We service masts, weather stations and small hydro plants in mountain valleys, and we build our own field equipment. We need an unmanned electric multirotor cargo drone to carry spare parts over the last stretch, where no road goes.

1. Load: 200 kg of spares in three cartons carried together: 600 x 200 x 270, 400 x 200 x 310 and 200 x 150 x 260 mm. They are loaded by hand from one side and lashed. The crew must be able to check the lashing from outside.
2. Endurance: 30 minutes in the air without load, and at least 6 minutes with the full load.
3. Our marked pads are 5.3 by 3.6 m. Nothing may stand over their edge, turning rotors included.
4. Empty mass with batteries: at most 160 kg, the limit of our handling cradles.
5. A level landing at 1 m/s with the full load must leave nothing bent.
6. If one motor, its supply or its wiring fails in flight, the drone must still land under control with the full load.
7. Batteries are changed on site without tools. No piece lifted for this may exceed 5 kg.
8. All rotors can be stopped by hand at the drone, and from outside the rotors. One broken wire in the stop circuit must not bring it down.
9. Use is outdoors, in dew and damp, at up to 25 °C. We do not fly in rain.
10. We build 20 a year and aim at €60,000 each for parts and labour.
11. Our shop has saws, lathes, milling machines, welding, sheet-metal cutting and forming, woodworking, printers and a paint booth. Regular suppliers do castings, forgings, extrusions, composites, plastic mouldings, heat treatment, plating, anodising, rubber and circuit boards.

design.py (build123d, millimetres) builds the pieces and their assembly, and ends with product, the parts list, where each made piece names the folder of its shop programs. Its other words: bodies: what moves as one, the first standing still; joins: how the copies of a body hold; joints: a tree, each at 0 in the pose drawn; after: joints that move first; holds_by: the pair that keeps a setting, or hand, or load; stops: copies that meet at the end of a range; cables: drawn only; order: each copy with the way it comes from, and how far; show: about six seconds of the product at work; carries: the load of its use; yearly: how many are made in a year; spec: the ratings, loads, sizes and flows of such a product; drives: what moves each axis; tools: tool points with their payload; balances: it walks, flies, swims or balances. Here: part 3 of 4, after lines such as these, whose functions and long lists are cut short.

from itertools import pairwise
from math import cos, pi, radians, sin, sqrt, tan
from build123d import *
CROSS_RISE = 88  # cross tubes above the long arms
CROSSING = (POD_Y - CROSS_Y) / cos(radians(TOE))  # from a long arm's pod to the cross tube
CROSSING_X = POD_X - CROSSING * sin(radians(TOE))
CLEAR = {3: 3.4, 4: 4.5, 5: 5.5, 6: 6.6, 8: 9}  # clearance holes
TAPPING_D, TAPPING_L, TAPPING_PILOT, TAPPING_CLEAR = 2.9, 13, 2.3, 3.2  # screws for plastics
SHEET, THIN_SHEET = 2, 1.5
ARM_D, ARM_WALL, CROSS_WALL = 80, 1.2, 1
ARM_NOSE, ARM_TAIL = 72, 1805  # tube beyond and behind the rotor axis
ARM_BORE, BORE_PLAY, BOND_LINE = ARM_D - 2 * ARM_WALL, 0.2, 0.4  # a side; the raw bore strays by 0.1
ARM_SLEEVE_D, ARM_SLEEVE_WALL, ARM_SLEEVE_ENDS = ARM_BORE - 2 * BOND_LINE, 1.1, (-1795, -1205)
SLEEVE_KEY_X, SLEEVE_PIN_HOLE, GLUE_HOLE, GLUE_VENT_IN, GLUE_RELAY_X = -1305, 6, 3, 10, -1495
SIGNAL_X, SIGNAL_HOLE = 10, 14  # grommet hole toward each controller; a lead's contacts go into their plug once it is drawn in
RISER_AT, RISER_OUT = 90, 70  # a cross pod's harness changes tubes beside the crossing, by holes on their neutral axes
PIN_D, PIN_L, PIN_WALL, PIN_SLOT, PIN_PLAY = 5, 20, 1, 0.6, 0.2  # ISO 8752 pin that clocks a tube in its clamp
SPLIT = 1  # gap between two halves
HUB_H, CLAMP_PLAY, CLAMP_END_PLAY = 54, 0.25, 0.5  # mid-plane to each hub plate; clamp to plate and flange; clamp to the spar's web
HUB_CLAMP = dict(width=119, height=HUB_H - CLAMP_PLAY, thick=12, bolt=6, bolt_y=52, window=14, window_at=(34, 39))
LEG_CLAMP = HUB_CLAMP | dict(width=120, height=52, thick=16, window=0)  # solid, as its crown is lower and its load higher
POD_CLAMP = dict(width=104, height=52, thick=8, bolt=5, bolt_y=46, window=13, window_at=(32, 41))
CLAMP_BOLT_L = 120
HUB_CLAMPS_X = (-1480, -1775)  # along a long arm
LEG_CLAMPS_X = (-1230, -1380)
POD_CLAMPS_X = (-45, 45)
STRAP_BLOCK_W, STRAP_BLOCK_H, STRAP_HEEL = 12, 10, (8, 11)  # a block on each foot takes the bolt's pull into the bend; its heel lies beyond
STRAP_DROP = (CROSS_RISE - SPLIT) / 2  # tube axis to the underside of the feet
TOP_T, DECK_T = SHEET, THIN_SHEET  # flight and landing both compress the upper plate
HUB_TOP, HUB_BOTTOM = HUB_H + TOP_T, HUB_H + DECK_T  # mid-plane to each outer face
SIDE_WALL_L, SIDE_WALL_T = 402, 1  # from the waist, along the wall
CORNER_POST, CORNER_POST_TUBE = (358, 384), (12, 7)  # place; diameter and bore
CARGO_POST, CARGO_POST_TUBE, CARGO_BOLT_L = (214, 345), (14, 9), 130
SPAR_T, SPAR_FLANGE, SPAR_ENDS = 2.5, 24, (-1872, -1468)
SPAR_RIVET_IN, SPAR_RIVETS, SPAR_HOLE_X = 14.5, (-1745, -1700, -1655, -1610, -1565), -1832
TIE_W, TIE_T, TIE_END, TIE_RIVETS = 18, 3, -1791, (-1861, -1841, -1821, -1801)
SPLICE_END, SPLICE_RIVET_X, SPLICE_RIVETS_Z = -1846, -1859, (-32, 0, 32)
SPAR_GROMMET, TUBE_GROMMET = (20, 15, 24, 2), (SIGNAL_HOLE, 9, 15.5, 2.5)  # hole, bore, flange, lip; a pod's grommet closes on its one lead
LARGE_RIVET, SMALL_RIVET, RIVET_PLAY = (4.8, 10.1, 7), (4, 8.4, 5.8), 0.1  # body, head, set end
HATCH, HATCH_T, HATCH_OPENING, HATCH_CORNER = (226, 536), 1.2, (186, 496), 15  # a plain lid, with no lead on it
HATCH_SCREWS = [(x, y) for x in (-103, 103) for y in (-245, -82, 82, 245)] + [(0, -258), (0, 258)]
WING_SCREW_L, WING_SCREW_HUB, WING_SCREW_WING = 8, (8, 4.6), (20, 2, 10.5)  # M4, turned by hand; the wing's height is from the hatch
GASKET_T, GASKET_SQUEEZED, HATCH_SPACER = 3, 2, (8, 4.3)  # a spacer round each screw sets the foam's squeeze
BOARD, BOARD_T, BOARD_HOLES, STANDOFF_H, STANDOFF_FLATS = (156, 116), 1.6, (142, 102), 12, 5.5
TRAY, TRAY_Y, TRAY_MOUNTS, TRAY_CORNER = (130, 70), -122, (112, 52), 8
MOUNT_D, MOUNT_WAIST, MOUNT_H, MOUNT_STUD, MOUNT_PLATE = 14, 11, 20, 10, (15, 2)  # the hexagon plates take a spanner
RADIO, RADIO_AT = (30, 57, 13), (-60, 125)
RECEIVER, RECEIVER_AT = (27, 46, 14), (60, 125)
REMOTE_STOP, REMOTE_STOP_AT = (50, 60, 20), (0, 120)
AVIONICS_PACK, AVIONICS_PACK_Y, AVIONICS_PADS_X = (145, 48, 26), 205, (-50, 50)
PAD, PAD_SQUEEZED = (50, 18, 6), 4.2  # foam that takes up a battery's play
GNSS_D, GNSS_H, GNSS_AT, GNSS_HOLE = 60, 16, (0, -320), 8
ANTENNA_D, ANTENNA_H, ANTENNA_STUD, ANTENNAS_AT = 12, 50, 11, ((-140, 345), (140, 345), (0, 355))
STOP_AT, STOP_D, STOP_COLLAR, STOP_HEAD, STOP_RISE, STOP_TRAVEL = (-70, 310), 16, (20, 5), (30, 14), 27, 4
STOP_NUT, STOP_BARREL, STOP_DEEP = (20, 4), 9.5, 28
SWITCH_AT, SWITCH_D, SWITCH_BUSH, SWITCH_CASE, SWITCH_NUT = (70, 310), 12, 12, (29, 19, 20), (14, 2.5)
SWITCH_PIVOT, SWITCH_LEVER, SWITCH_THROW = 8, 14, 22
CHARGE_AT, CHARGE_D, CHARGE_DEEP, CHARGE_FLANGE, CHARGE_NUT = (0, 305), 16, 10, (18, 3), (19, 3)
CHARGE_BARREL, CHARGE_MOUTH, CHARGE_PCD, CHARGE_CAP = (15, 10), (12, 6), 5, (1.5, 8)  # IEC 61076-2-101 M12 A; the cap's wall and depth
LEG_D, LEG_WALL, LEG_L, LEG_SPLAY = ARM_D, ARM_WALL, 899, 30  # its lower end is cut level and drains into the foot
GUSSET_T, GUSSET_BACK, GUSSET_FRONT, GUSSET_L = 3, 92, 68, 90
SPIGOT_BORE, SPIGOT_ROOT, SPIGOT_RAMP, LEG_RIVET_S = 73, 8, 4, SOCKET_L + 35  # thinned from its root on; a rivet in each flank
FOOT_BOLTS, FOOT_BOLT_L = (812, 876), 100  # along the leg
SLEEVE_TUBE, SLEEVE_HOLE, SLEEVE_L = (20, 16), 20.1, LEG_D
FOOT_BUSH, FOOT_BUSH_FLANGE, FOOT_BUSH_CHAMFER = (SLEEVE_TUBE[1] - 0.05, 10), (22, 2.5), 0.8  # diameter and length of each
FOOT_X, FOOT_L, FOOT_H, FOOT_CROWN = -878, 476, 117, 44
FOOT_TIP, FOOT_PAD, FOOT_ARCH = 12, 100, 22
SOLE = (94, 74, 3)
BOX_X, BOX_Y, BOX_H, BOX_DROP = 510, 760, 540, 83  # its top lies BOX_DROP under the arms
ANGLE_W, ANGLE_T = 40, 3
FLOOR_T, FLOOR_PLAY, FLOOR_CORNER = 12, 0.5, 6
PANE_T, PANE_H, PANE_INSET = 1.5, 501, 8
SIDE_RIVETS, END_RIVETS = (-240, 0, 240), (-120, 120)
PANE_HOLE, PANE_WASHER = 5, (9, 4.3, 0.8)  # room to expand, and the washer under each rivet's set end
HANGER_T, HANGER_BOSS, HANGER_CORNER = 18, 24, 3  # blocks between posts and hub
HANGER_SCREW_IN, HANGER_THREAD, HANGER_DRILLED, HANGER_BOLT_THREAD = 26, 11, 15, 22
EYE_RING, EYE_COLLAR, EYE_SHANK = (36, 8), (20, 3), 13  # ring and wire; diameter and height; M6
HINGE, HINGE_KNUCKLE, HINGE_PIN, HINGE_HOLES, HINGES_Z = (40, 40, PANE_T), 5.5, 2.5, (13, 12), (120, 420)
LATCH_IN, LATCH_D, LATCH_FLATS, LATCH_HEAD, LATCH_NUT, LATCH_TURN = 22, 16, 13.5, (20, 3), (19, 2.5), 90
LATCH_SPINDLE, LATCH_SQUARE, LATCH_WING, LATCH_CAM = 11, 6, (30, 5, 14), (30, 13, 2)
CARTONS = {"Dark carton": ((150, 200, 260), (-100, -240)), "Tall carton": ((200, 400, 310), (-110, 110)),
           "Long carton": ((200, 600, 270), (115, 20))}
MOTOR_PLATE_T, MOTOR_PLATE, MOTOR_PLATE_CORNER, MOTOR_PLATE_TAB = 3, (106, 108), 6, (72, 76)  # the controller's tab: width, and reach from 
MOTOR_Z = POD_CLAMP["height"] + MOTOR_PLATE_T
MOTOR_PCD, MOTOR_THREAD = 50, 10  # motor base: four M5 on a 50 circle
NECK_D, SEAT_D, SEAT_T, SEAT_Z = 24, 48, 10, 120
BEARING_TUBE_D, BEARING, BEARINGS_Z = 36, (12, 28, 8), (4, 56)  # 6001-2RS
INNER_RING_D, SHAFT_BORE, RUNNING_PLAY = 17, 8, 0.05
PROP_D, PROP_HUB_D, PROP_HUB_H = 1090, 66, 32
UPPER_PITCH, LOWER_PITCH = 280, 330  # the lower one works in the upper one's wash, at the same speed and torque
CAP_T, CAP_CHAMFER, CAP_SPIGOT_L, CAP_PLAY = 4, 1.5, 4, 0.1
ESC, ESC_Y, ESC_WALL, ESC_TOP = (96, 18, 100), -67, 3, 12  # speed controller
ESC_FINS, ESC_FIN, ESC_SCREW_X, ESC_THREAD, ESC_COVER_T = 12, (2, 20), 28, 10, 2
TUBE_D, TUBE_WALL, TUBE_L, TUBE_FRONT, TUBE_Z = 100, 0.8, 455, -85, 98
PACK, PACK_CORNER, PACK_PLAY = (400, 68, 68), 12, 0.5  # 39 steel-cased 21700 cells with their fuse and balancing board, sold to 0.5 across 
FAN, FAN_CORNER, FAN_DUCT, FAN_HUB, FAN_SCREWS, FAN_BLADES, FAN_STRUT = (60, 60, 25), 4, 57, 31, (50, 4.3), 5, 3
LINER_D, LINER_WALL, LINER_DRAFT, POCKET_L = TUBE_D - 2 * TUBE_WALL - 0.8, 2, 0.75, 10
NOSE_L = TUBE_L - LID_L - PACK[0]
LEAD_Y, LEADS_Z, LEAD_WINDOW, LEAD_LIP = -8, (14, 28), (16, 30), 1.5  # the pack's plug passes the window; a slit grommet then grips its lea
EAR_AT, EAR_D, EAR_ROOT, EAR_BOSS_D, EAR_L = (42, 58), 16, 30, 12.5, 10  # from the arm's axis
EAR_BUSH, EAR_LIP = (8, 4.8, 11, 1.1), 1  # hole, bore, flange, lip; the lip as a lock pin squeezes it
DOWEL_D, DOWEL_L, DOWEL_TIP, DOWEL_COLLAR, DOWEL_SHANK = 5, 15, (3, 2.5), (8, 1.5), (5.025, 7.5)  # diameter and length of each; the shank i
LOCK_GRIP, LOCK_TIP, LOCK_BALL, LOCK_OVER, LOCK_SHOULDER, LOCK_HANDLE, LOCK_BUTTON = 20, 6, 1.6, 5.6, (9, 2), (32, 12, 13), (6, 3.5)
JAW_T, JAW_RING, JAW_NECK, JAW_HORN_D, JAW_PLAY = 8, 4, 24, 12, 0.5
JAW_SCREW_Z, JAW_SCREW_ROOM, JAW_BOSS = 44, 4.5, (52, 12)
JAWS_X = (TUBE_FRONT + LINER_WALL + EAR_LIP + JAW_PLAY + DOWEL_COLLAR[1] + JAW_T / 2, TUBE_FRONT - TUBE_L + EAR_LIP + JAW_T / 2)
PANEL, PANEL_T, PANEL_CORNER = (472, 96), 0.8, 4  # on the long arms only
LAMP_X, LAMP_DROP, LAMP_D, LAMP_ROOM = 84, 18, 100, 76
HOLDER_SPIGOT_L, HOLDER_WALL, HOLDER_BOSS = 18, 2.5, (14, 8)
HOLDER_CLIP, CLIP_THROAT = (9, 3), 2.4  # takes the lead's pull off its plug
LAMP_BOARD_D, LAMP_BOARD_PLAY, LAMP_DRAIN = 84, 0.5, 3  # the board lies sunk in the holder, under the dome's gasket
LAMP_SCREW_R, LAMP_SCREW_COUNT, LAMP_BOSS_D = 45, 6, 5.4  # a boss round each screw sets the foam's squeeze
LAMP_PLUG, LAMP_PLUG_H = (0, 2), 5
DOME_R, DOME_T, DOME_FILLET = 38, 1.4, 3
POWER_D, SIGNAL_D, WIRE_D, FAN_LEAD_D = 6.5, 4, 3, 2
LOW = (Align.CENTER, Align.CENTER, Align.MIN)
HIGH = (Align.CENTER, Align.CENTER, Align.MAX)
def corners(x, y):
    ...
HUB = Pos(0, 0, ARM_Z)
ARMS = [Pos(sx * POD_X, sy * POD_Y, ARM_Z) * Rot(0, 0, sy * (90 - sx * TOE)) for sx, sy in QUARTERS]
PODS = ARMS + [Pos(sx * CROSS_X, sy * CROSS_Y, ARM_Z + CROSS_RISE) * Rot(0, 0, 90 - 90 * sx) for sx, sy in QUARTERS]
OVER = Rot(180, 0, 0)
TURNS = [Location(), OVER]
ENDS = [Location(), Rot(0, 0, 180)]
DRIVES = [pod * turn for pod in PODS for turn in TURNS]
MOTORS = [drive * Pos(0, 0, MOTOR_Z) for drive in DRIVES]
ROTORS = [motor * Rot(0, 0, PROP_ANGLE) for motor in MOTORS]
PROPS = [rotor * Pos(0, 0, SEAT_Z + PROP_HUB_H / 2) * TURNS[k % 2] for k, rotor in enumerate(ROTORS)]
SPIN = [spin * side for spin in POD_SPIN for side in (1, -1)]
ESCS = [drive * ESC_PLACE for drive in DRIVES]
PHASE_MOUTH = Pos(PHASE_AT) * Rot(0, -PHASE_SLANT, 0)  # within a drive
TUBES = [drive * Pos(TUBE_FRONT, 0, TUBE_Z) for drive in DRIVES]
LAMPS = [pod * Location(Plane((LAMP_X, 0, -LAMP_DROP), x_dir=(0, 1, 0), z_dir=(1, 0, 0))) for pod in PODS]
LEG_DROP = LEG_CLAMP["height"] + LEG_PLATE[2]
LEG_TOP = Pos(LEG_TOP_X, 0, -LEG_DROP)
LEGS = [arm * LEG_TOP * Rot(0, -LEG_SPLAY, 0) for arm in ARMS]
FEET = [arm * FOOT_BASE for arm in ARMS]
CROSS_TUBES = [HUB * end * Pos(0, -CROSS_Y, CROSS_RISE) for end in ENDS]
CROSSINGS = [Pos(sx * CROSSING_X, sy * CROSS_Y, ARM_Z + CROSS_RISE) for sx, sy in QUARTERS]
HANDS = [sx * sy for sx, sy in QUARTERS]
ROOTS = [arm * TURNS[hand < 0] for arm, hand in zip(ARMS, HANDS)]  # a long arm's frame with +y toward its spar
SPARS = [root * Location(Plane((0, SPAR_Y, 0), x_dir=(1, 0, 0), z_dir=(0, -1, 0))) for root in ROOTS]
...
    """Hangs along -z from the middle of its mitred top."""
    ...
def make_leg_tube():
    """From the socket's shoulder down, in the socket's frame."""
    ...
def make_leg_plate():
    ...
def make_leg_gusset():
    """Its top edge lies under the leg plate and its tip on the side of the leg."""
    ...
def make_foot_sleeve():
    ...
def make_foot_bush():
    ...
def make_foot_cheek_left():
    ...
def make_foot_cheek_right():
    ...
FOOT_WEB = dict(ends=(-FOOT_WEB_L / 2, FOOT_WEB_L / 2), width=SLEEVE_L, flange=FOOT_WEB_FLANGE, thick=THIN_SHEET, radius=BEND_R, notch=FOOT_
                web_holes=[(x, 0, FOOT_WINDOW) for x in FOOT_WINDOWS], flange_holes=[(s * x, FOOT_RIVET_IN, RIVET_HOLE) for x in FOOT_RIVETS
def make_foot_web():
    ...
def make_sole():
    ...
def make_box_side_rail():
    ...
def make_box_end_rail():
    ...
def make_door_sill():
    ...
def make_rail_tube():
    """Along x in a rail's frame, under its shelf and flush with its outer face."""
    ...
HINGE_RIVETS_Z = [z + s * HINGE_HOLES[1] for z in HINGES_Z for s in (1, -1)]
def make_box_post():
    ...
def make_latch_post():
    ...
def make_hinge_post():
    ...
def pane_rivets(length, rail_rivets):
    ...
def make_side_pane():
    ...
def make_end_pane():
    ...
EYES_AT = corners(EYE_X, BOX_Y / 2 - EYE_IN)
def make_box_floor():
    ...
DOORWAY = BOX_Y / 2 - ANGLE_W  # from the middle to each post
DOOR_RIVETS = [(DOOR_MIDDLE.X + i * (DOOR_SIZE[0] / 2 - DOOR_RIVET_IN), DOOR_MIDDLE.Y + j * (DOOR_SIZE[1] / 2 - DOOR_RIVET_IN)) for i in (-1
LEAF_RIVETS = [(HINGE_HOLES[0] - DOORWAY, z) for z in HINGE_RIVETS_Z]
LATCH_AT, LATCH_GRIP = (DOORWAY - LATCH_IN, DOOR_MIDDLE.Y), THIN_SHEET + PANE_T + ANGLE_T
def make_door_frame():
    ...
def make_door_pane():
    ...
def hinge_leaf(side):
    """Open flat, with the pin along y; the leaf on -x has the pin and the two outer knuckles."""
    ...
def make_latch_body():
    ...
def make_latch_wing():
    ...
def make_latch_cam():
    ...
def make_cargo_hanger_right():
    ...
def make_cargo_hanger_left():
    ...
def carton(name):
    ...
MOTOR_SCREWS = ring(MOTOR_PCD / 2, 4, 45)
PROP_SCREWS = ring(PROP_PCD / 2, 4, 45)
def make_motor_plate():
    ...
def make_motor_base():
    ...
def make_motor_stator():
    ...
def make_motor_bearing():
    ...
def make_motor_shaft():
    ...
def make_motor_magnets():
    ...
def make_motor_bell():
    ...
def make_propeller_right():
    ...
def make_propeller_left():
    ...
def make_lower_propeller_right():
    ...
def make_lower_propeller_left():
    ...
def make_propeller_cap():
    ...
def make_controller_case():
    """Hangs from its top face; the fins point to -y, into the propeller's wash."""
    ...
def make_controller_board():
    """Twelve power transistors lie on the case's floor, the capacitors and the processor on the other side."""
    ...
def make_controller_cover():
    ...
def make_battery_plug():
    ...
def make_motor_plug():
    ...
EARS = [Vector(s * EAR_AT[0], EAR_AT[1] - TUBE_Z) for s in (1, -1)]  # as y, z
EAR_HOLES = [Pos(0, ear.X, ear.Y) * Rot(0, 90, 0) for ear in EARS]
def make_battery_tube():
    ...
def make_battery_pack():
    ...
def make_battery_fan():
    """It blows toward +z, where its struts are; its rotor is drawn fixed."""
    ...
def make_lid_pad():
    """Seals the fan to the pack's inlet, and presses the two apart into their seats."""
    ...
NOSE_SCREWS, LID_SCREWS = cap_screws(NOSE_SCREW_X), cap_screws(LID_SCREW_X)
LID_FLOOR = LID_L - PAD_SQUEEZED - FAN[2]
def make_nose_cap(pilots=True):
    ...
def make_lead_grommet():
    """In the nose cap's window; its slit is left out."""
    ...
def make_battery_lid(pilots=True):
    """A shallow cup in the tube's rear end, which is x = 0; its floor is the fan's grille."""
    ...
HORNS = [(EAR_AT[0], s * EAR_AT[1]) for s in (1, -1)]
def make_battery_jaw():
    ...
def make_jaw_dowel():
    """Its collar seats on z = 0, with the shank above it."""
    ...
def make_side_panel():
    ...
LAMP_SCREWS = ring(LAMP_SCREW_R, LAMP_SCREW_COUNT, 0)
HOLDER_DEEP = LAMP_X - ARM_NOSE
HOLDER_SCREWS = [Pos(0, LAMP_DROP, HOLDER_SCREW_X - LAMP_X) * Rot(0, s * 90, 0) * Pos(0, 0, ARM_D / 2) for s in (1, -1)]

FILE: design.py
def make_lamp_holder():
    spigot = ARM_BORE / 2 - BORE_PLAY
    with BuildPart() as holder:
        with BuildSketch():
            Circle(LAMP_D / 2)
            with Locations((0, LAMP_DROP)):
                Circle(ARM_D / 2 + 1)
        extrude(amount=-HOLDER_DEEP)
        with Locations((0, LAMP_DROP, -HOLDER_DEEP)):
            Cylinder(spigot, HOLDER_SPIGOT_L, align=HIGH)
        chamfer(holder.edges().group_by(Axis.Z)[0], 1)
        Cylinder(LAMP_ROOM / 2, HOLDER_DEEP - HOLDER_WALL, align=HIGH, mode=Mode.SUBTRACT)
        with BuildSketch(Plane.XY.offset(-HOLDER_WALL)):
            with Locations((0, LAMP_DROP)):
                Circle(spigot - HOLDER_WALL)
                with GridLocations(ARM_D, 0, 2, 1):
                    Rectangle(2 * HOLDER_BOSS[0] + 2, HOLDER_BOSS[1], mode=Mode.SUBTRACT)
        extrude(amount=-HOLDER_DEEP - HOLDER_SPIGOT_L, mode=Mode.SUBTRACT)
        with BuildSketch(Plane.XY.offset(-HOLDER_DEEP - HOLDER_SPIGOT_L + 1)):
            with Locations((0, LAMP_DROP - spigot + 1)):
                Rectangle(HOLDER_CLIP[0], LAMP_PLUG[1] - LAMP_DROP + spigot + WIRE_D / 2, align=(Align.CENTER, Align.MIN))
            with Locations(LAMP_PLUG):
                Circle(WIRE_D / 2, mode=Mode.SUBTRACT)
                Rectangle(CLIP_THROAT, WIRE_D, align=(Align.CENTER, Align.MIN), mode=Mode.SUBTRACT)
        extrude(amount=HOLDER_CLIP[1])
        Cylinder((LAMP_BOARD_D + LAMP_BOARD_PLAY) / 2, BOARD_T, align=HIGH, mode=Mode.SUBTRACT)
        with Locations(Pos(0, 0, -HOLDER_DEEP / 2) * Rot(90, 0, 0)):
            Cylinder(LAMP_DRAIN / 2, LAMP_D, align=LOW, mode=Mode.SUBTRACT)
        with Locations(*[(x, y, GASKET_SQUEEZED) for x, y in LAMP_SCREWS]):
            Cylinder(LAMP_BOSS_D / 2, GASKET_SQUEEZED, align=HIGH)
            Hole(TAPPING_PILOT / 2, TAPPING_L - 0.5)
        with Locations(*HOLDER_SCREWS):
            Hole(TAPPING_PILOT / 2, HOLDER_BOSS[0] + 2)
    return holder.part


def make_lamp_board():
    with BuildPart() as board:
        Cylinder(LAMP_BOARD_D / 2, BOARD_T, align=LOW)
    return board.part


def make_lamp_gasket():
    """Seals the dome to the holder, and holds the board's edge down."""
    with BuildPart() as gasket:
        Cylinder(LAMP_D / 2, GASKET_T, align=LOW)
        Hole(LAMP_ROOM / 2)
        with Locations(*LAMP_SCREWS):
            Hole(LAMP_BOSS_D / 2)
    return gasket.part


def dome_body(rise, flange_r, under):
    """The dome's inside, grown by rise, on a flange that reaches down to z = -under."""
    with BuildPart() as body:
        with BuildSketch(Plane.XZ) as section:
            with Locations((0, -DOME_FILLET / 2)):
                Circle(DOME_R + rise)
            with Locations((0, rise)):
                Rectangle(2 * flange_r, 2 * DOME_R, align=(Align.CENTER, Align.MAX))
            fillet(section.vertices().filter_by(lambda v: abs(v.X) < flange_r - 1 and abs(v.Y - rise) < 0.01), DOME_FILLET - rise)
            with Locations((0, -under)):
                Rectangle(flange_r, 2 * DOME_R, align=Align.MIN, mode=Mode.INTERSECT)
        revolve(axis=Axis.Z)
    return body.part


def make_lamp_dome():
    with BuildPart() as dome:
        add(dome_body(DOME_T, LAMP_D / 2, 0))
        add(dome_body(0, LAMP_D, 1), mode=Mode.SUBTRACT)
        with Locations(*LAMP_SCREWS):
            Hole(CLEAR[3] / 2)
    return dome.part


# Places of the copies

def at(frame, points, z=0):
    return [frame * Pos(x, y, z) for x, y in points]


def within(frames, *places):
    """Each of places in each of frames."""
    return [frame * place for frame in frames for place in places]


def under(z):
    """Head down, on a face that lies z below."""
    return OVER * Pos(0, 0, z)


def copies(piece, places):
    return [place * piece for place in places]


def clamp_halves(frames, stations, turn=OVER):
    return within(within(frames, *[Pos(x, 0, 0) for x in stations]), Location(), turn)


HUB_BOLTS = clamp_bolts(ARMS, HUB_CLAMPS_X, HUB_CLAMP)
LEG_BOLTS = clamp_bolts(ARMS, LEG_CLAMPS_X, LEG_CLAMP)
POD_BOLTS = clamp_bolts(PODS, POD_CLAMPS_X, POD_CLAMP)
STRAP_BOLTS = [bolt for crossing, hand in zip(CROSSINGS, HANDS) for bolt in at(crossing, strap_bolts(hand), -CROSS_RISE / 2)]
STRAP_BLOCKS = [strap * Pos(x, y, SHEET - STRAP_DROP) * ENDS[y < 0] for pair, hand in zip(STRAPS, HANDS) for strap in pair for x, y in strap_bolts(hand)]
STRAP_GRIP = SPLIT / 2 + SHEET + STRAP_BLOCK_H  # from the middle of the crossing
RISERS = within(ARMS, Pos(-CROSSING - RISER_AT, ARM_D / 2, 0) * Rot(-90, 0, 0))
RISERS += within(CROSS_TUBES, *[Pos(s * CROSSING_X + RISER_AT, ARM_D / 2, 0) * Rot(-90, 0, 0) for s in (-1, 1)])
WAISTS = [HUB * end * WAIST for end in ENDS]

SPLICE_RIVETS = within(SPARS, *[Pos(SPLICE_RIVET_X, z) * under(SHEET) for z in SPLICE_RIVETS_Z])
FOOT_WEBS = within(FEET, Pos(0, 0, FOOT_ARCH))
FOOT_RIVET_PLACES = within(within(FOOT_WEBS, *ENDS), *[Pos(x, SLEEVE_L / 2 + SHEET, z) * Rot(-90, 0, 0) for x, z, _ in FOOT_WEB["flange_holes"]])
SLEEVES = within(LEGS, *[Pos(0, 0, -s) * Rot(90, 0, 0) for s in FOOT_BOLTS])
JAWS = within(clamp_halves(PODS, JAWS_X), Location(Plane.YZ))
DOWELS = [(k, horn) for k in range(len(JAWS)) if k % 4 < 2 for horn in HORNS]  # in the front jaws; the rear ones take the lock pins
LEG_RIVET_GRIP, SLEEVE_RIVET_GRIP = (LEG_D - SPIGOT_BORE) / 2 + 1.5 * RIVET_PLAY, ARM_WALL + BOND_LINE + ARM_SLEEVE_WALL + 1.5 * RIVET_PLAY
FOOT_GRIP = SLEEVE_L / 2 + SHEET + FOOT_BUSH_FLANGE[1]  # from the leg's axis
PANELS = within(DRIVES[:2 * len(ARMS)], Pos(sum(JAWS_X) / 2, JAW_BOSS[0], 0) * Rot(-90, 0, 0))
WALL_RIVETS = [pane_rivets(BOX_X, END_RIVETS), pane_rivets(BOX_Y, SIDE_RIVETS), pane_rivets(BOX_X, END_RIVETS)]
HINGES = at(DOOR, [(-DOORWAY, z) for z in HINGES_Z])
DOOR_FACE = DOOR * Pos(0, 0, PANE_T + THIN_SHEET)
DOOR_GRIP = THIN_SHEET + PANE_T + PANE_WASHER[2]
LATCH = DOOR_FACE * Pos(*LATCH_AT)
HANGERS = within(BOX_CORNERS, Pos(0, 0, BOX_H))
HANGER_SCREWS = within(HANGERS, Pos(HANGER_SCREW_IN, 0, -HANGER_T / 2) * Rot(90, 0, 0), Pos(0, HANGER_SCREW_IN, -HANGER_T / 2) * Rot(0, -90, 0))
AVIONICS_PACKS = at(DECK, [(0, -AVIONICS_PACK_Y), (0, AVIONICS_PACK_Y)])
MOUNTS = at(DECK * Pos(0, TRAY_Y, 0), TRAY_SCREWS)
PANE_RIVETS = [place for wall, rivets in zip(BOX_WALLS, WALL_RIVETS) for place in at(wall, rivets)]
PANE_GRIP = ANGLE_T + PANE_T + PANE_WASHER[2]
LIDS = within(TUBES, Pos(-TUBE_L, 0, 0))
FRONT_PODS = [k for k, pod in enumerate(PODS) if pod.position.Y < 0]  # white lamps; the others are red
REAR_PODS = [k for k in range(len(PODS)) if k not in FRONT_PODS]

if __name__ == "__main__":
    pin, tapping_screw, lamp_board, dome = make_spring_pin(), make_tapping_screw(), make_lamp_board(), make_lamp_dome()
    assembly = Compound(children=[
        DECK * Pos(0, 0, -DECK_T) * make_lower_hub_plate(),  # Lower hub plate-1
        HUB * Pos(0, 0, HUB_H) * make_upper_hub_plate(),  # Upper hub plate-1
        HUB * Pos(0, 0, HUB_TOP) * make_hatch_gasket(),  # Hatch gasket-1
        *copies(washer(*HATCH_SPACER, GASKET_SQUEEZED), at(HUB, HATCH_SCREWS, HUB_TOP)),  # Hatch spacer
        ROOF * Pos(0, 0, -HATCH_T) * make_hatch(),  # Hatch-1
        *copies(make_clinch_nut(), within(at(HUB, HATCH_SCREWS, HUB_H), OVER)),  # Hatch nut
        *copies(make_wing_screw(), at(ROOF, HATCH_SCREWS)),  # Hatch screw
        *copies(make_side_wall(), [HUB * end * SIDE_WALL for end in ENDS]),  # Side wall
        *copies(blind_rivet(*SMALL_RIVET, TOP_T + SIDE_WALL_T), at(HUB, SIDE_RIVETS_AT, HUB_TOP)),  # Upper side rivet
        *copies(blind_rivet(*SMALL_RIVET, DECK_T + SIDE_WALL_T), within(at(HUB, SIDE_RIVETS_AT), under(HUB_BOTTOM))),  # Lower side rivet
        *copies(make_end_wall(), [HUB * end * END_WALL for end in ENDS]),  # End wall
        *copies(blind_rivet(*SMALL_RIVET, TOP_T + THIN_SHEET), at(HUB, END_RIVETS_AT, HUB_TOP)),  # Upper wall rivet
        *copies(blind_rivet(*SMALL_RIVET, DECK_T + THIN_SHEET), within(at(HUB, END_RIVETS_AT), under(HUB_BOTTOM))),  # Lower wall rivet
        *copies(make_spar(), SPARS),  # Spar
        *copies(blind_rivet(*LARGE_RIVET, TOP_T + SPAR_T), at(HUB, SPAR_RIVETS_AT, HUB_TOP)),  # Upper spar rivet
        *copies(blind_rivet(*LARGE_RIVET, DECK_T + SPAR_T), within(at(HUB, SPAR_RIVETS_AT), under(HUB_BOTTOM))),  # Lower spar rivet
        *copies(make_spar_tie(), within(WAISTS, *[Pos(0, 0, s * (HUB_H - SPAR_T - TIE_T / 2)) for s in (1, -1)])),  # Spar tie
        *copies(blind_rivet(*LARGE_RIVET, TOP_T + SPAR_T + TIE_T), at(HUB, TIE_RIVETS_AT, HUB_TOP)),  # Upper tie rivet
        *copies(blind_rivet(*LARGE_RIVET, DECK_T + SPAR_T + TIE_T), within(at(HUB, TIE_RIVETS_AT), under(HUB_BOTTOM))),  # Lower tie rivet
        *copies(make_web_splice(), WAISTS),  # Web splice
        *copies(blind_rivet(*LARGE_RIVET, SHEET + SPAR_T), SPLICE_RIVETS),  # Splice rivet
        *copies(grommet(*SPAR_GROMMET, SPAR_T), within(SPARS, Pos(SPAR_HOLE_X, 0, SPAR_T))),  # Spar grommet
        *copies(make_hub_post(), at(HUB, corners(*CORNER_POST))),  # Hub post
        *copies(socket_screw(6, CLAMP_BOLT_L), at(HUB, corners(*CORNER_POST), HUB_TOP)),  # Post bolt
        *copies(lock_nut(6), within(at(HUB, corners(*CORNER_POST)), under(HUB_BOTTOM))),  # Post nut
        *copies(make_cargo_post(), at(HUB, corners(*CARGO_POST))),  # Cargo post
        *copies(socket_screw(8, CARGO_BOLT_L), at(HUB, corners(*CARGO_POST), HUB_TOP)),  # Cargo bolt
        *copies(make_hub_clamp(), clamp_halves(ROOTS, HUB_CLAMPS_X, Rot(0, 180, 0))),  # Hub clamp
        *copies(socket_screw(6, CLAMP_BOLT_L), within(HUB_BOLTS, Pos(0, 0, HUB_TOP))),  # Hub bolt
        *copies(lock_nut(6), within(HUB_BOLTS, under(HUB_BOTTOM))),  # Hub nut

        *copies(make_long_arm(), ARMS),  # Long arm
        *copies(make_arm_sleeve(), ARMS),  # Arm sleeve
        *copies(blind_rivet(*SMALL_RIVET, SLEEVE_RIVET_GRIP), within(ARMS, Pos(SLEEVE_KEY_X, ARM_D / 2, 0) * Rot(-90, 0, 0))),  # Sleeve rivet
        *copies(make_cross_tube(), CROSS_TUBES),  # Cross tube
        *copies(tube_grommet(TUBE_GROMMET[1]), RISERS),  # Riser grommet
        *copies(socket_screw(PIN_D, PIN_L), at(HUB, LOCK_SCREWS_AT, HUB_TOP)),  # Arm lock screw
        *copies(make_arm_bung(), within(ARMS, Pos(-ARM_TAIL, 0, 0) * Rot(0, 90, 0))),  # Arm bung
        *copies(make_cross_saddle_right(), within(CROSSINGS[0::2], Pos(0, 0, -CROSS_RISE / 2))),  # Cross saddle right
        *copies(make_cross_saddle_left(), within(CROSSINGS[1::2], Pos(0, 0, -CROSS_RISE / 2))),  # Cross saddle left
        *copies(make_cross_strap_right(), [*STRAPS[0], *STRAPS[2]]),  # Cross strap right
        *copies(make_cross_strap_left(), [*STRAPS[1], *STRAPS[3]]),  # Cross strap left
        *copies(make_strap_block(), STRAP_BLOCKS),  # Strap block
        *copies(socket_screw(5, 35), within(STRAP_BOLTS, Pos(0, 0, STRAP_GRIP))),  # Strap bolt
        *copies(lock_nut(5), within(STRAP_BOLTS, under(STRAP_GRIP))),  # Strap nut
        *copies(blind_rivet(*SMALL_RIVET, SHEET + CROSS_WALL + RIVET_PLAY), within(CROSSINGS, Pos(0, 0, ARM_D / 2 + SHEET))),  # Strap rivet

        *copies(make_leg_clamp(), clamp_halves(ARMS, LEG_CLAMPS_X)),  # Leg clamp
        *copies(pin, within(ARMS, *[Pos(x, 0, LEG_CLAMP["height"]) for x in LEG_CLAMPS_X])),  # Leg pin
        *copies(socket_screw(6, CLAMP_BOLT_L), within(LEG_BOLTS, under(LEG_DROP))),  # Leg bolt
        *copies(lock_nut(6), within(LEG_BOLTS, Pos(0, 0, LEG_CLAMP["height"]))),  # Leg nut
        *copies(make_leg_plate(), within(ARMS, Pos(LEG_PLATE_X, 0, -LEG_DROP))),  # Leg plate
        *copies(make_leg_socket(), LEGS),  # Leg socket
        *copies(make_leg_tube(), LEGS),  # Leg tube
        *copies(blind_rivet(*SMALL_RIVET, LEG_RIVET_GRIP), within(LEGS, *[Pos(0, s * LEG_D / 2, -LEG_RIVET_S) * Rot(-s * 90, 0, 0) for s in (1, -1)])),  # Leg rivet
        *copies(make_leg_gusset(), within(ARMS, *[LEG_TOP * Pos(0, y, 0) * Rot(90, 0, 0) for y in (LEG_D / 2 + GUSSET_T, -LEG_D / 2)])),  # Leg gusset
        *copies(make_foot_sleeve(), SLEEVES),  # Foot sleeve
        *copies(make_foot_cheek_left(), FEET),  # Foot cheek left
        *copies(make_foot_cheek_right(), FEET),  # Foot cheek right
        *copies(make_foot_web(), FOOT_WEBS),  # Foot web
        *copies(blind_rivet(*SMALL_RIVET, SHEET + THIN_SHEET), FOOT_RIVET_PLACES),  # Foot rivet
        *copies(make_foot_bush(), within(SLEEVES, *[turn * Pos(0, 0, SLEEVE_L / 2 + SHEET) for turn in TURNS])),  # Foot bush
        *copies(socket_screw(6, FOOT_BOLT_L), within(SLEEVES, Pos(0, 0, FOOT_GRIP))),  # Foot bolt
        *copies(lock_nut(6), within(SLEEVES, under(FOOT_GRIP))),  # Foot nut
        *copies(make_sole(), within(FEET, *[Pos(s * (FOOT_L - FOOT_PAD) / 2, 0, -SOLE[2]) for s in (1, -1)])),  # Sole

        BOARD_PLACE * make_distribution_board(),  # Distribution board-1
        *copies(make_standoff(), at(DECK, BOARD_SCREWS)),  # Board standoff
        *copies(button_screw(3, 6), at(BOARD_PLACE, BOARD_SCREWS, BOARD_T) + within(at(DECK, BOARD_SCREWS), under(DECK_T))),  # Board screw
        TRAY_PLACE * make_autopilot_tray(),  # Autopilot tray-1
        *copies(make_tray_mount(), MOUNTS),  # Tray mount
        *copies(lock_nut(4), within(MOUNTS, Pos(0, 0, MOUNT_H + SHEET)) + within(MOUNTS, under(DECK_T))),  # Mount nut
        TRAY_PLACE * Pos(0, 0, SHEET) * make_autopilot(),  # Autopilot-1
        *copies(button_screw(3, 6), within(at(TRAY_PLACE, AUTOPILOT_SCREWS), OVER)),  # Autopilot screw
        DECK * Pos(*RADIO_AT) * case(RADIO, 2),  # Telemetry radio-1
        DECK * Pos(*RECEIVER_AT) * case(RECEIVER, 2),  # Control receiver-1
        DECK * Pos(*REMOTE_STOP_AT) * case(REMOTE_STOP, 4),  # Remote stop-1
        *copies(make_battery_pad(), within(AVIONICS_PACKS, *[Pos(x, 0, 0) * Rot(0, 0, 90) for x in AVIONICS_PADS_X])),  # Battery pad
        *copies(make_avionics_battery(), within(AVIONICS_PACKS, Pos(0, 0, PAD_SQUEEZED))),  # Avionics battery
        *copies(make_battery_stop(), within(AVIONICS_PACKS, *[end * Pos(PACK_STRAP_ROOM[0], 0, 0) for end in ENDS])),  # Battery stop
        *copies(make_pack_strap(), AVIONICS_PACKS),  # Battery strap
        *copies(button_screw(4, 6), at(DECK, PACK_STRAP_SCREWS, THIN_SHEET)),  # Battery strap screw
        *copies(make_clinch_nut(), within(at(DECK, PACK_STRAP_SCREWS), under(DECK_T))),  # Battery strap nut
        TOP * Pos(*GNSS_AT) * make_gnss_receiver(),  # Satellite receiver-1
        *copies(make_antenna(), at(TOP, ANTENNAS_AT)),  # Antenna
        *copies(lock_nut(6), within(at(TOP, ANTENNAS_AT), under(TOP_T))),  # Antenna nut
        TOP * Pos(*CHARGE_AT) * make_charge_socket(),  # Charge socket-1
        TOP * Pos(*CHARGE_AT) * under(TOP_T) * panel_nut(CHARGE_D, *CHARGE_NUT),  # Charge socket nut-1
        TOP * Pos(*CHARGE_AT, CHARGE_FLANGE[1] + CHARGE_BARREL[1]) * make_charge_cap(),  # Charge socket cap-1
        TOP * Pos(*STOP_AT) * make_stop_button_body(),  # Stop button body-1
        TOP * Pos(*STOP_AT) * make_stop_button_head(),  # Stop button head-1
        TOP * Pos(*STOP_AT) * under(TOP_T) * panel_nut(STOP_D, *STOP_NUT),  # Stop button nut-1
        SWITCH_PLACE * make_master_switch_body(),  # Master switch body-1
        SWITCH_PLACE * Pos(0, 0, SWITCH_PIVOT) * Rot(0, -SWITCH_THROW / 2, 0) * make_master_switch_lever(),  # Master switch lever-1
        TOP * Pos(*SWITCH_AT) * panel_nut(SWITCH_D, *SWITCH_NUT),  # Master switch nut-1

        *copies(make_pod_clamp(), clamp_halves(PODS, POD_CLAMPS_X)),  # Pod clamp
        *copies(pin, within(PODS, Pos(POD_CLAMPS_X[0], 0, 0) * under(POD_CLAMP["height"]))),  # Pod pin
        *copies(socket_screw(5, CLAMP_BOLT_L), within(POD_BOLTS, Pos(0, 0, MOTOR_Z))),  # Pod bolt
        *copies(lock_nut(5), within(POD_BOLTS, under(MOTOR_Z))),  # Pod nut
        *copies(tube_grommet(SIGNAL_D), within(DRIVES, Pos(SIGNAL_X, -ARM_D / 2, 0) * Rot(90, 0, 0))),  # Pod grommet
        *copies(make_motor_plate(), within(MOTORS, Pos(0, 0, -MOTOR_PLATE_T))),  # Motor plate
        *copies(socket_screw(5, 12), within(MOTORS, *[Pos(x, y) * under(MOTOR_PLATE_T) for x, y in MOTOR_SCREWS])),  # Motor screw
        *copies(make_motor_base(), MOTORS),  # Motor base
        *copies(make_motor_stator(), MOTORS),  # Motor stator
        *copies(make_motor_bearing(), within(MOTORS, *[Pos(0, 0, z) for z in BEARINGS_Z])),  # Motor bearing
        *copies(make_motor_shaft(), ROTORS),  # Motor shaft
        *copies(make_motor_magnets(), ROTORS),  # Motor magnets
        *copies(make_motor_bell(), ROTORS),  # Motor bell
        *copies(make_propeller_right(), [prop for prop, spin in zip(PROPS[0::2], SPIN[0::2]) if spin > 0]),  # Propeller right
        *copies(make_propeller_left(), [prop for prop, spin in zip(PROPS[0::2], SPIN[0::2]) if spin < 0]),  # Propeller left
        *copies(make_lower_propeller_right(), [prop for prop, spin in zip(PROPS[1::2], SPIN[1::2]) if spin > 0]),  # Lower propeller right
        *copies(make_lower_propeller_left(), [prop for prop, spin in zip(PROPS[1::2], SPIN[1::2]) if spin < 0]),  # Lower propeller left
        *copies(make_propeller_cap(), within(ROTORS, Pos(0, 0, SEAT_Z + PROP_HUB_H))),  # Propeller cap
        *copies(socket_screw(4, 45), within(ROTORS, *[Pos(x, y, SEAT_Z + PROP_HUB_H + CAP_T) for x, y in PROP_SCREWS])),  # Propeller screw
        *copies(make_controller_case(), ESCS),  # Controller case
        *copies(make_controller_board(), ESCS),  # Controller board
        *copies(make_controller_cover(), ESCS),  # Controller cover
        *copies(socket_screw(4, 12), within(ESCS, *[Pos(s * ESC_SCREW_X, 0, MOTOR_PLATE_T) for s in (1, -1)])),  # Controller screw
        *copies(make_battery_plug(), within(ESCS, Pos(-ESC[0] / 2, 0, -POD_CLAMP["height"]))),  # Battery plug
        *copies(make_motor_plug(), within(DRIVES, PHASE_MOUTH * Rot(0, 0, 180))),  # Motor plug

        *copies(make_battery_tube(), TUBES),  # Battery tube
        *copies(make_nose_cap(), TUBES),  # Nose cap
        *copies(make_lead_grommet(), within(TUBES, Pos(0, LEAD_Y, sum(LEADS_Z) / 2))),  # Lead grommet
        *copies(make_battery_pack(), within(TUBES, Pos(-NOSE_L - PACK[0] / 2, 0, 0))),  # Battery pack
        *copies(make_battery_lid(), LIDS),  # Battery lid
        *copies(make_battery_fan(), within(LIDS, Location(Plane.YZ.offset(LID_FLOOR)))),  # Battery fan
        *copies(make_lid_pad(), within(LIDS, Location(Plane.YZ.offset(LID_FLOOR + FAN[2])))),  # Lid pad
        *copies(grommet(*EAR_BUSH, EAR_L), within(within(TUBES, Pos(LINER_WALL, 0, 0), Pos(-TUBE_L, 0, 0)), *EAR_HOLES)),  # Ear bush
        *copies(tapping_screw, within(LIDS, *LID_SCREWS)),  # Lid screw
        *copies(tapping_screw, within(TUBES, *NOSE_SCREWS)),  # Nose screw
        *copies(make_battery_jaw(), JAWS),  # Battery jaw
        *copies(make_jaw_dowel(), [JAWS[k] * Pos(*horn, -JAW_T / 2) for k, horn in DOWELS]),  # Jaw dowel
        *copies(make_lock_pin(), within(LIDS, *[Pos(-EAR_L - EAR_LIP, ear.X, ear.Y) * Rot(0, -90, 0) for ear in EARS])),  # Battery lock pin
        *copies(socket_screw(4, 35), within(JAWS, Pos(JAW_NECK, JAW_SCREW_Z, 0) * Rot(0, 90, 0))),  # Jaw screw
        *copies(make_side_panel(), PANELS),  # Side panel
        *copies(button_screw(4, 10), within(PANELS, *[Pos(x - sum(JAWS_X) / 2, 0, PANEL_T) for x in JAWS_X])),  # Panel screw

        *copies(make_lamp_holder(), LAMPS),  # Lamp holder
        *copies(tapping_screw, within(LAMPS, *HOLDER_SCREWS)),  # Holder screw
        *copies(lamp_board, [LAMPS[k] * Pos(0, 0, -BOARD_T) for k in FRONT_PODS]),  # White lamp board
        *copies(lamp_board, [LAMPS[k] * Pos(0, 0, -BOARD_T) for k in REAR_PODS]),  # Red lamp board
        *copies(make_lamp_gasket(), LAMPS),  # Lamp gasket
        *copies(dome, [LAMPS[k] * Pos(0, 0, GASKET_SQUEEZED) for k in FRONT_PODS]),  # White lamp dome
        *copies(dome, [LAMPS[k] * Pos(0, 0, GASKET_SQUEEZED) for k in REAR_PODS]),  # Red lamp dome
        *copies(tapping_screw, within(LAMPS, *[Pos(x, y, GASKET_SQUEEZED + DOME_T) for x, y in LAMP_SCREWS])),  # Lamp screw

        *copies(make_cargo_hanger_right(), HANGERS[0::2]),  # Cargo hanger right
        *copies(make_cargo_hanger_left(), HANGERS[1::2]),  # Cargo hanger left
        *copies(socket_screw(6, 12), HANGER_SCREWS),  # Hanger screw
        *copies(make_box_end_rail(), within(BOX_WALLS[0::2], Rot(-90, 0, 0))),  # Box end rail
        BOX_WALLS[1] * Rot(-90, 0, 0) * make_box_side_rail(),  # Box side rail-1
        DOOR * Rot(-90, 0, 0) * make_door_sill(),  # Door sill-1
        *copies(make_rail_tube(), within(BOX_WALLS[1::2], Rot(-90, 0, 0))),  # Rail tube
        *copies(make_box_post(), BOX_CORNERS[1:3]),  # Box post
        BOX_CORNERS[0] * make_latch_post(),  # Latch post-1
        BOX_CORNERS[3] * make_hinge_post(),  # Hinge post-1
        *copies(make_lashing_eye(), at(CARGO, EYES_AT, ANGLE_T)),  # Lashing eye
        *copies(lock_nut(6), within(at(CARGO, EYES_AT), OVER)),  # Eye nut
        CARGO * Pos(0, 0, ANGLE_T) * make_box_floor(),  # Box floor-1
        *copies(make_end_pane(), within(BOX_WALLS[0::2], Pos(0, 0, -ANGLE_T - PANE_T))),  # End pane
        BOX_WALLS[1] * Pos(0, 0, -ANGLE_T - PANE_T) * make_side_pane(),  # Side pane-1
        *copies(washer(*PANE_WASHER), within(PANE_RIVETS, Pos(0, 0, -PANE_GRIP))),  # Pane washer
        *copies(blind_rivet(*SMALL_RIVET, PANE_GRIP), PANE_RIVETS),  # Pane rivet
        DOOR * Pos(0, 0, PANE_T) * make_door_frame(),  # Door frame-1
        DOOR * make_door_pane(),  # Door pane-1
        *copies(washer(*PANE_WASHER), at(DOOR_FACE, DOOR_RIVETS, -DOOR_GRIP)),  # Door washer
        *copies(blind_rivet(*SMALL_RIVET, DOOR_GRIP), at(DOOR_FACE, DOOR_RIVETS)),  # Door rivet
        *copies(hinge_leaf(-1), HINGES),  # Hinge fixed leaf
        *copies(hinge_leaf(1), HINGES),  # Hinge moving leaf

        *copies(blind_rivet(*SMALL_RIVET, THIN_SHEET + HINGE[2]), at(DOOR_FACE, LEAF_RIVETS)),  # Leaf rivet
        *copies(blind_rivet(*SMALL_RIVET, HINGE[2] + ANGLE_T), at(DOOR, [(-DOORWAY - HINGE_HOLES[0], z) for z in HINGE_RIVETS_Z], HINGE[2])),  # Hinge rivet
        LATCH * make_latch_body(),  # Latch body-1
        LATCH * under(THIN_SHEET + PANE_T) * panel_nut(LATCH_D, *LATCH_NUT),  # Latch nut-1
        LATCH * make_latch_wing(),  # Latch wing-1
        LATCH * Pos(0, 0, -LATCH_GRIP) * make_latch_cam(),  # Latch cam-1
        LATCH * under(LATCH_GRIP + LATCH_CAM[2]) * button_screw(4, 6),  # Latch screw-1
        CARGO * Pos(*CARTONS["Dark carton"][1], ANGLE_T + FLOOR_T) * carton("Dark carton"),  # Dark carton-1
        CARGO * Pos(*CARTONS["Tall carton"][1], ANGLE_T + FLOOR_T) * carton("Tall carton"),  # Tall carton-1
        CARGO * Pos(*CARTONS["Long carton"][1], ANGLE_T + FLOOR_T) * carton("Long carton"),  # Long carton-1
    ])


# Names of copies: each station (an arm, a pod, a drive) has the same number of them

def one(piece, k=0):
    return f"{piece}-{k + 1}"


def of(piece, k, each):
    return [one(piece, k * each + i) for i in range(each)]


def every(piece, count):
    return of(piece, 0, count)


def handed(piece, k, each=1):
    """At the k-th corner of the aircraft."""
    return of(f"{piece} {'left' if k % 2 else 'right'}", k // 2, each)


def tube_of(pod):
    return one("Long arm", pod) if pod < len(ARMS) else one("Cross tube", int(pod not in FRONT_PODS))


def lamp_part(piece, pod):
    return one(f"White {piece}", FRONT_PODS.index(pod)) if pod in FRONT_PODS else one(f"Red {piece}", REAR_PODS.index(pod))


def propeller_of(drive):
    earlier = [k for k in range(drive % 2, drive, 2) if SPIN[k] == SPIN[drive]]
    return one(f"{'Lower propeller' if drive % 2 else 'Propeller'} {'right' if SPIN[drive] > 0 else 'left'}", len(earlier))


def rotor_name(drive):
    return f"{'lower' if drive % 2 else 'upper'} rotor {drive // 2 + 1}"


EACH_ARM, EACH_POD, EACH_DRIVE = range(len(ARMS)), range(len(PODS)), range(len(DRIVES))
POSTS = ["Latch post-1", *every("Box post", 2), "Hinge post-1"]


# Pieces

def made(folder, material, finish, **more):
    return {"folder": folder, "material": material, "finish": finish, **more}


def unit(name, material, finish, grams, **more):
    return {"bought": name, "material": material, "finish": finish, "grams": grams, **more}


def tapped(d, points, start, end):
    pitch = {3: 0.5, 4: 0.7, 5: 0.8}[d]
    return [{"male": False, "d": d, "pitch": pitch, "from": [x, y, start], "to": [x, y, end]} for x, y in points]


def threads(male, d, pitch, start, end):
    return [{"male": male, "d": d, "pitch": pitch, "from": [0, 0, start], "to": [0, 0, end]}]


BAR, BENT, STRONG = "aluminium 6061-T6", "aluminium 5052-H32", "aluminium 7075-T6"
BLACK, RED, PLASTIC = "black anodised", "#d02812 paint", "black plastic"
MOTOR = "brushless outrunner motor 8440, 110 KV, 48 V, 7 kW peak, shaft 12"
CONTROLLER = "brushless speed controller 200 A, 14 cells, isolated pulse, CAN and enable inputs on a potted lead"
STOP = "latching stop button, one-piece body M16x1, red 30 mm head, 2 NC, 24 V 3 A"
SWITCH = "sealed two-pole master toggle, bush M12x1, 28 V 10 A"
DOOR_HINGE = "butt hinge 40 x 40 x 1.5, stainless, two plain holes 4.1 a leaf"
DOOR_LATCH = "quarter-turn latch M16x1, wing knob, detent at both ends, grip 6"
WALL_RIVET, SPAR_RIVET = "blind rivet 4 x 8, dome, aluminium, grip 3 to 5", "steel blind rivet 4.8 x 10, dome, zinc steel, grip 4 to 6"
TIE_RIVET = "steel blind rivet 4.8 x 12, dome, zinc steel, grip 6 to 8"
SPRING_PIN = f"slotted spring pin ISO 8752 {PIN_D} x {PIN_L}, heavy duty, 17.54 kN"
FASTENERS = {
    "ISO4762 M4x12": ["Controller screw"], "ISO4762 M4x35": ["Jaw screw"], "ISO4762 M4x45": ["Propeller screw"],
    "ISO4762 M5x12": ["Motor screw"], "ISO4762 M5x35": ["Strap bolt"], f"ISO4762 M{PIN_D}x{PIN_L}": ["Arm lock screw"], f"ISO4762 M5x{CLAMP_BOLT_L}": ["Pod bolt"],
    "ISO4762 M6x12": ["Hanger screw"], f"ISO4762 M6x{FOOT_BOLT_L}": ["Foot bolt"], f"ISO4762 M6x{CLAMP_BOLT_L}": ["Hub bolt", "Leg bolt", "Post bolt"],
    f"ISO4762 M8x{CARGO_BOLT_L}": ["Cargo bolt"], "ISO7380 M3x6": ["Board screw", "Autopilot screw"],
    "ISO7380 M4x6": ["Battery strap screw", "Latch screw"], "ISO7380 M4x10": ["Panel screw"],
    "ISO10511 M4": ["Mount nut"], "ISO7040 M5": ["Strap nut", "Pod nut"], "ISO7040 M6": ["Hub nut", "Leg nut", "Post nut", "Antenna nut", "Eye nut", "Foot nut"],
    "CLINCH M4": ["Hatch nut", "Battery strap nut"], "ISO7089 M4": ["Pane washer", "Door washer"],
    f"TAPPING {TAPPING_D}x{TAPPING_L}": ["Lid screw", "Nose screw", "Holder screw", "Lamp screw"],
}
PIECES = {
    "Lower hub plate": made("lower_hub_plate", BAR, BLACK),
    "Upper hub plate": made("upper_hub_plate", BAR, BLACK),
    "Hatch": made("hatch", BENT, BLACK),
    "Hatch gasket": made("hatch_gasket", "foam", "black foam"),
    "Side wall": made("side_wall", BENT, RED),
    "End wall": made("end_wall", BENT, RED),
    "Spar": made("spar", BENT, BLACK),
    "Spar tie": made("spar_tie", BAR, BLACK),
    "Web splice": made("web_splice", BENT, BLACK),
    "Hub post": made("hub_post", BAR, BLACK),
    "Cargo post": made("cargo_post", BAR, "aluminium"),
    "Hub clamp": made("hub_clamp", STRONG, BLACK),
    "Leg clamp": made("leg_clamp", STRONG, "clear anodised"),
    "Long arm": made("long_arm", STRONG, BLACK),
    "Arm sleeve": made("arm_sleeve", STRONG, "clear anodised"),
    "Cross tube": made("cross_tube", STRONG, BLACK),
    "Arm bung": made("arm_bung", "foam", "black foam"),
    "Cross saddle right": made("cross_saddle_right", "PA12", PLASTIC),
    "Cross saddle left": made("cross_saddle_left", "PA12", PLASTIC),
    "Cross strap right": made("cross_strap_right", BENT, BLACK),
    "Cross strap left": made("cross_strap_left", BENT, BLACK),
    "Strap block": made("strap_block", BAR, BLACK),
    "Leg plate": made("leg_plate", BAR, RED),
    "Leg socket": made("leg_socket", BAR, RED),
    "Leg tube": made("leg_tube", STRONG, RED),
    "Leg gusset": made("leg_gusset", BAR, RED),
    "Foot sleeve": made("foot_sleeve", BAR, "aluminium"),
    "Foot bush": made("foot_bush", BAR, "aluminium"),
    "Foot cheek left": made("foot_cheek_left", BENT, BLACK),
    "Foot cheek right": made("foot_cheek_right", BENT, BLACK),
    "Foot web": made("foot_web", BENT, BLACK),
    "Sole": made("sole", "rubber EPDM", "black rubber"),
    "Distribution board": made("distribution_board", "FR4", "green"),
    "Autopilot tray": made("autopilot_tray", BENT, BLACK),
    "Battery strap": unit("hook-and-loop strap 40 wide, closing on top, with an M4 eyelet at each end", "PA6", PLASTIC, 12),
    "Battery stop": made("battery_stop", BENT, BLACK),
    "Battery pad": made("battery_pad", "foam", "black foam"),
    "Lid pad": made("lid_pad", "foam", "black foam"),
    "Pod clamp": made("pod_clamp", BAR, BLACK),
    "Motor plate": made("motor_plate", BAR, BLACK),
    "Propeller cap": made("propeller_cap", BAR, "aluminium"),
    "Battery tube": made("battery_tube", "PC V0", PLASTIC),
    "Nose cap": made("nose_cap", "PC-ABS V0", PLASTIC),
    "Battery lid": made("battery_lid", "PC-ABS V0", PLASTIC),
    "Battery jaw": made("battery_jaw", BAR, BLACK),
    "Jaw dowel": made("jaw_dowel", "stainless steel 303", "stainless steel"),
    "Side panel": made("side_panel", BENT, BLACK),
    "Lamp holder": made("lamp_holder", "PA12", PLASTIC),
    "White lamp board": made("white_lamp_board", "FR4", "white"),
    "Red lamp board": made("red_lamp_board", "FR4", "red"),
    "Lamp gasket": made("lamp_gasket", "foam", "black foam"),
    "White lamp dome": made("lamp_dome", "PC", "clear"),
    "Red lamp dome": made("lamp_dome", "PC", "clear red"),
    "Cargo hanger right": made("cargo_hanger_right", BAR, BLACK),
    "Cargo hanger left": made("cargo_hanger_left", BAR, BLACK),
    "Box end rail": made("box_end_rail", BAR, "aluminium"),
    "Box side rail": made("box_side_rail", BAR, "aluminium"),
    "Door sill": made("door_sill", BAR, "aluminium"),
    "Rail tube": made("rail_tube", BAR, "aluminium"),
    "Box post": made("box_post", BAR, "aluminium"),
    "Latch post": made("latch_post", BAR, "aluminium"),
    "Hinge post": made("hinge_post", BAR, "aluminium"),
    "Box floor": made("box_floor", "plywood", "dark grey paint"),
    "End pane": made("end_pane", "PC", "clear"),
    "Side pane": made("side_pane", "PC", "clear"),
    "Door frame": made("door_frame", BENT, "aluminium"),
    "Door pane": made("door_pane", "PC", "clear"),

    "Motor base": unit(MOTOR, "aluminium 7075", BLACK, 140, threads=tapped(5, MOTOR_SCREWS, 0, MOTOR_THREAD)),
    "Motor stator": unit(MOTOR, "copper on silicon steel", "copper", 825),
    "Motor bearing": unit(MOTOR, "bearing steel", "steel", 21),
    "Motor shaft": unit(MOTOR, "hardened steel", "steel", 75),
    "Motor magnets": unit(MOTOR, "neodymium on steel", "nickel plated", 300),
    "Motor bell": unit(MOTOR, "aluminium 7075", BLACK, 190, threads=tapped(4, PROP_SCREWS, SEAT_Z, SEAT_Z - SEAT_T)),
    **{f"{piece} {hand}": unit(f"wooden propeller {PROP_D} x {pitch}, {hand}-hand", "beech", "beech", 355)
       for piece, pitch in (("Propeller", UPPER_PITCH), ("Lower propeller", LOWER_PITCH)) for hand in ("right", "left")},
    "Controller case": unit(CONTROLLER, "aluminium", BLACK, 205, threads=tapped(4, [(ESC_SCREW_X, 0), (-ESC_SCREW_X, 0)], 0, -ESC_THREAD)),
    "Controller board": unit(CONTROLLER, "FR4", "green", 70),
    "Controller cover": unit(CONTROLLER, "PC", PLASTIC, 22),
    "Battery plug": unit("anti-spark battery plug, two poles and four data pins, keyed, 180 A", "PA6", PLASTIC, 24),
    "Motor plug": unit("motor plug, three 8 mm bullets, keyed, 200 A", "PA6", PLASTIC, 24),
    "Battery pack": unit("lithium-ion battery pack 13S3P 46.8 V 15 Ah 180 A, 7 mOhm power cells rated to 80 C, air ways, with 200 A fuse, "
                         "balancing protection board, thermistors, fan output and CAN", "lithium-ion cells", "#2a4f9e plastic", 3000),
    "Battery fan": unit("axial fan 60 x 60 x 25, 48 V 15 W, potted, 36 m3/h at 270 Pa", "PBT", PLASTIC, 80),
    "Ear bush": unit("double-flanged rubber bush for an 8 mm hole, 8 x 4.8, 10 long", "rubber EPDM", "black rubber", 0.6, flexible=True),
    "Battery lock pin": unit(f"ball lock pin {DOWEL_D} x {LOCK_GRIP}, T handle, stainless, 10 kN double shear", "stainless steel 304", PLASTIC, 11.1),
    "Avionics battery": unit("lithium-ion battery pack 11.1 V 5 Ah in a hard case, with protection and thermistor", "ABS", "#2a4f9e plastic", 370),
    "Autopilot": unit("autopilot 5 V 3 W, three inertial units, barometer, sixteen pulse outputs, two CAN buses", "aluminium", "dark grey plastic", 75,
                      threads=tapped(3, AUTOPILOT_SCREWS, 0, 6)),
    "Telemetry radio": unit("telemetry radio 868 MHz, 5 V 2 W", "aluminium", "grey plastic", 20),
    "Control receiver": unit("radio control receiver 2.4 GHz, 5 V 0.5 W", "ABS", PLASTIC, 15),
    "Remote stop": unit("radio stop receiver 433 MHz, two channels, each with its own supply and bistable relay 24 V 1 A, 12 V 1 W", "ABS", "grey plastic", 55),
    "Satellite receiver": unit("GNSS receiver with compass, CAN, 5 V 0.5 W", "ASA", PLASTIC, 50),
    "Antenna": unit("stub antenna with M6 bulkhead stud", "brass", PLASTIC, 10, threads=threads(True, 6, 1, 0, -ANTENNA_STUD)),
    "Charge socket": unit("sealed panel socket M12 A, 4 pins, 4 A, front mount M16x1.5", "brass", "nickel plated", 18, threads=threads(True, CHARGE_D, 1.5, 0, -CHARGE_DEEP)),
    "Charge socket nut": unit("panel nut M16x1.5", "brass", "nickel plated", 2.8, threads=threads(False, CHARGE_D, 1.5, 0, CHARGE_NUT[1])),
    "Charge socket cap": unit("push-on rubber cap for an M12 socket", "rubber EPDM", "black rubber", 1.2),
    "Stop button body": unit(STOP, "PA6", PLASTIC, 9, threads=threads(True, STOP_D, 1, 0, -STOP_BARREL)),
    "Stop button nut": unit("panel nut M16x1", "brass", "nickel plated", 5, threads=threads(False, STOP_D, 1, 0, STOP_NUT[1])),
    "Stop button head": unit(STOP, "PA6", "red plastic", 6),
    "Master switch body": unit(SWITCH, "brass", "nickel plated", 25, threads=threads(True, SWITCH_D, 1, 0, SWITCH_BUSH)),
    "Master switch nut": unit("panel nut M12x1", "brass", "nickel plated", 1.2, threads=threads(False, SWITCH_D, 1, 0, SWITCH_NUT[1])),
    "Master switch lever": unit(SWITCH, "brass", "chrome", 5),
    "Hatch spacer": unit("round spacer 8 x 4.3 x 2, aluminium", "aluminium", "aluminium", 0.2),
    "Hatch screw": unit(f"wing screw M4 x {WING_SCREW_L}, stainless, nylon patch", "stainless steel 304", "stainless steel", 5, threads=threads(True, 4, 0.7, 0, -WING_SCREW_L)),
    "Board standoff": unit("hexagon standoff M3 x 12, female-female, 5.5 across flats, brass", "brass", "brass", 2, threads=tapped(3, [(0, 0)], 0, STANDOFF_H)),
    "Tray mount": unit("silicone gel mount 14 x 20 M4, two studs 10 mm, 0.35 N/mm axial, 0.15 N/mm shear", "silicone gel on steel", "grey rubber", 9,
                       threads=threads(True, 4, 0.7, 0, -MOUNT_STUD) + threads(True, 4, 0.7, MOUNT_H, MOUNT_H + MOUNT_STUD)),
    "Leg pin": unit(SPRING_PIN, "spring steel", "steel", 1.82),
    "Pod pin": unit(SPRING_PIN, "spring steel", "steel", 1.82),
    "Lead grommet": unit("slit rubber grommet for a 16 x 30 window, 2 mm panel", "rubber", "black rubber", 2.5, flexible=True),
    "Spar grommet": unit("rubber grommet for a 20 mm hole, 20 x 15, 2.5 mm panel", "rubber", "black rubber", 2, flexible=True),
    "Riser grommet": unit("rubber grommet for a 14 mm hole, 14 x 9, 1.5 mm panel", "rubber", "black rubber", 0.8, flexible=True),
    "Pod grommet": unit("sealing rubber grommet for a 14 mm hole and a 4 mm cable, 1.5 mm panel", "rubber", "black rubber", 1.2, flexible=True),
    **{f"{place} rivet": unit(WALL_RIVET, "aluminium", BLACK, 0.7, set=True) for place in ("Upper wall", "Lower wall", "Upper side", "Strap")},
    **{f"{place} rivet": unit(WALL_RIVET, "aluminium", "aluminium", 0.7, set=True) for place in ("Foot", "Door", "Leaf", "Hinge")},
    **{f"{place} rivet": unit(SPAR_RIVET, "mild steel", "black zinc steel", 2.3, set=True) for place in ("Upper spar", "Lower spar", "Splice")},
    **{f"{place} rivet": unit(TIE_RIVET, "mild steel", "black zinc steel", 2.6, set=True) for place in ("Upper tie", "Lower tie")},
    **{f"{place} rivet": unit("blind rivet 4 x 6, dome, aluminium, grip 1 to 3", "aluminium", BLACK, 0.6, set=True) for place in ("Lower side", "Sleeve")},
    "Leg rivet": unit(WALL_RIVET, "aluminium", RED, 0.7, set=True),
    "Pane rivet": unit("blind rivet 4 x 10, dome, aluminium, grip 5 to 6.5", "aluminium", "aluminium", 0.8, set=True),
    "Lashing eye": unit("eye bolt M6, 75 kg, steel C15E, zinc-plated", "forged steel C15E", "zinc steel", 45, threads=threads(True, 6, 1, 0, -EYE_SHANK)),
    "Hinge fixed leaf": unit(DOOR_HINGE, "stainless steel 304", "stainless steel", 13),
    "Hinge moving leaf": unit(DOOR_HINGE, "stainless steel 304", "stainless steel", 10),
    "Latch body": unit(DOOR_LATCH, "zinc die-cast", "chrome", 8, threads=threads(True, LATCH_D, 1, 0, RUNNING_PLAY - LATCH_GRIP)),
    "Latch wing": unit(DOOR_LATCH, "zinc die-cast", "chrome", 20, threads=tapped(4, [(0, 0)], RUNNING_PLAY - LATCH_GRIP - LATCH_CAM[2], 0)),
    "Latch nut": unit("panel nut M16x1", "zinc steel", "zinc steel", 2.2, threads=threads(False, LATCH_D, 1, 0, LATCH_NUT[1])),
    "Latch cam": unit("flat cam 30 x 13 x 2, square hole 6", "zinc steel", "zinc steel", 6.5),
    # The cartons are weighed empty; their contents are the payload.
    "Dark carton": unit("carton of spare parts 150 x 200 x 260", "card", "#3a3034 paint", 130, prop=True),
    "Tall carton": unit("carton of spare parts 200 x 400 x 310", "card", "#9a949a paint", 290, prop=True),
    "Long carton": unit("carton of spare parts 200 x 600 x 270", "card", "#c9b2a2 paint", 370, prop=True),
    **{piece: {"bought": size} for size, pieces in FASTENERS.items() for piece in pieces},
}
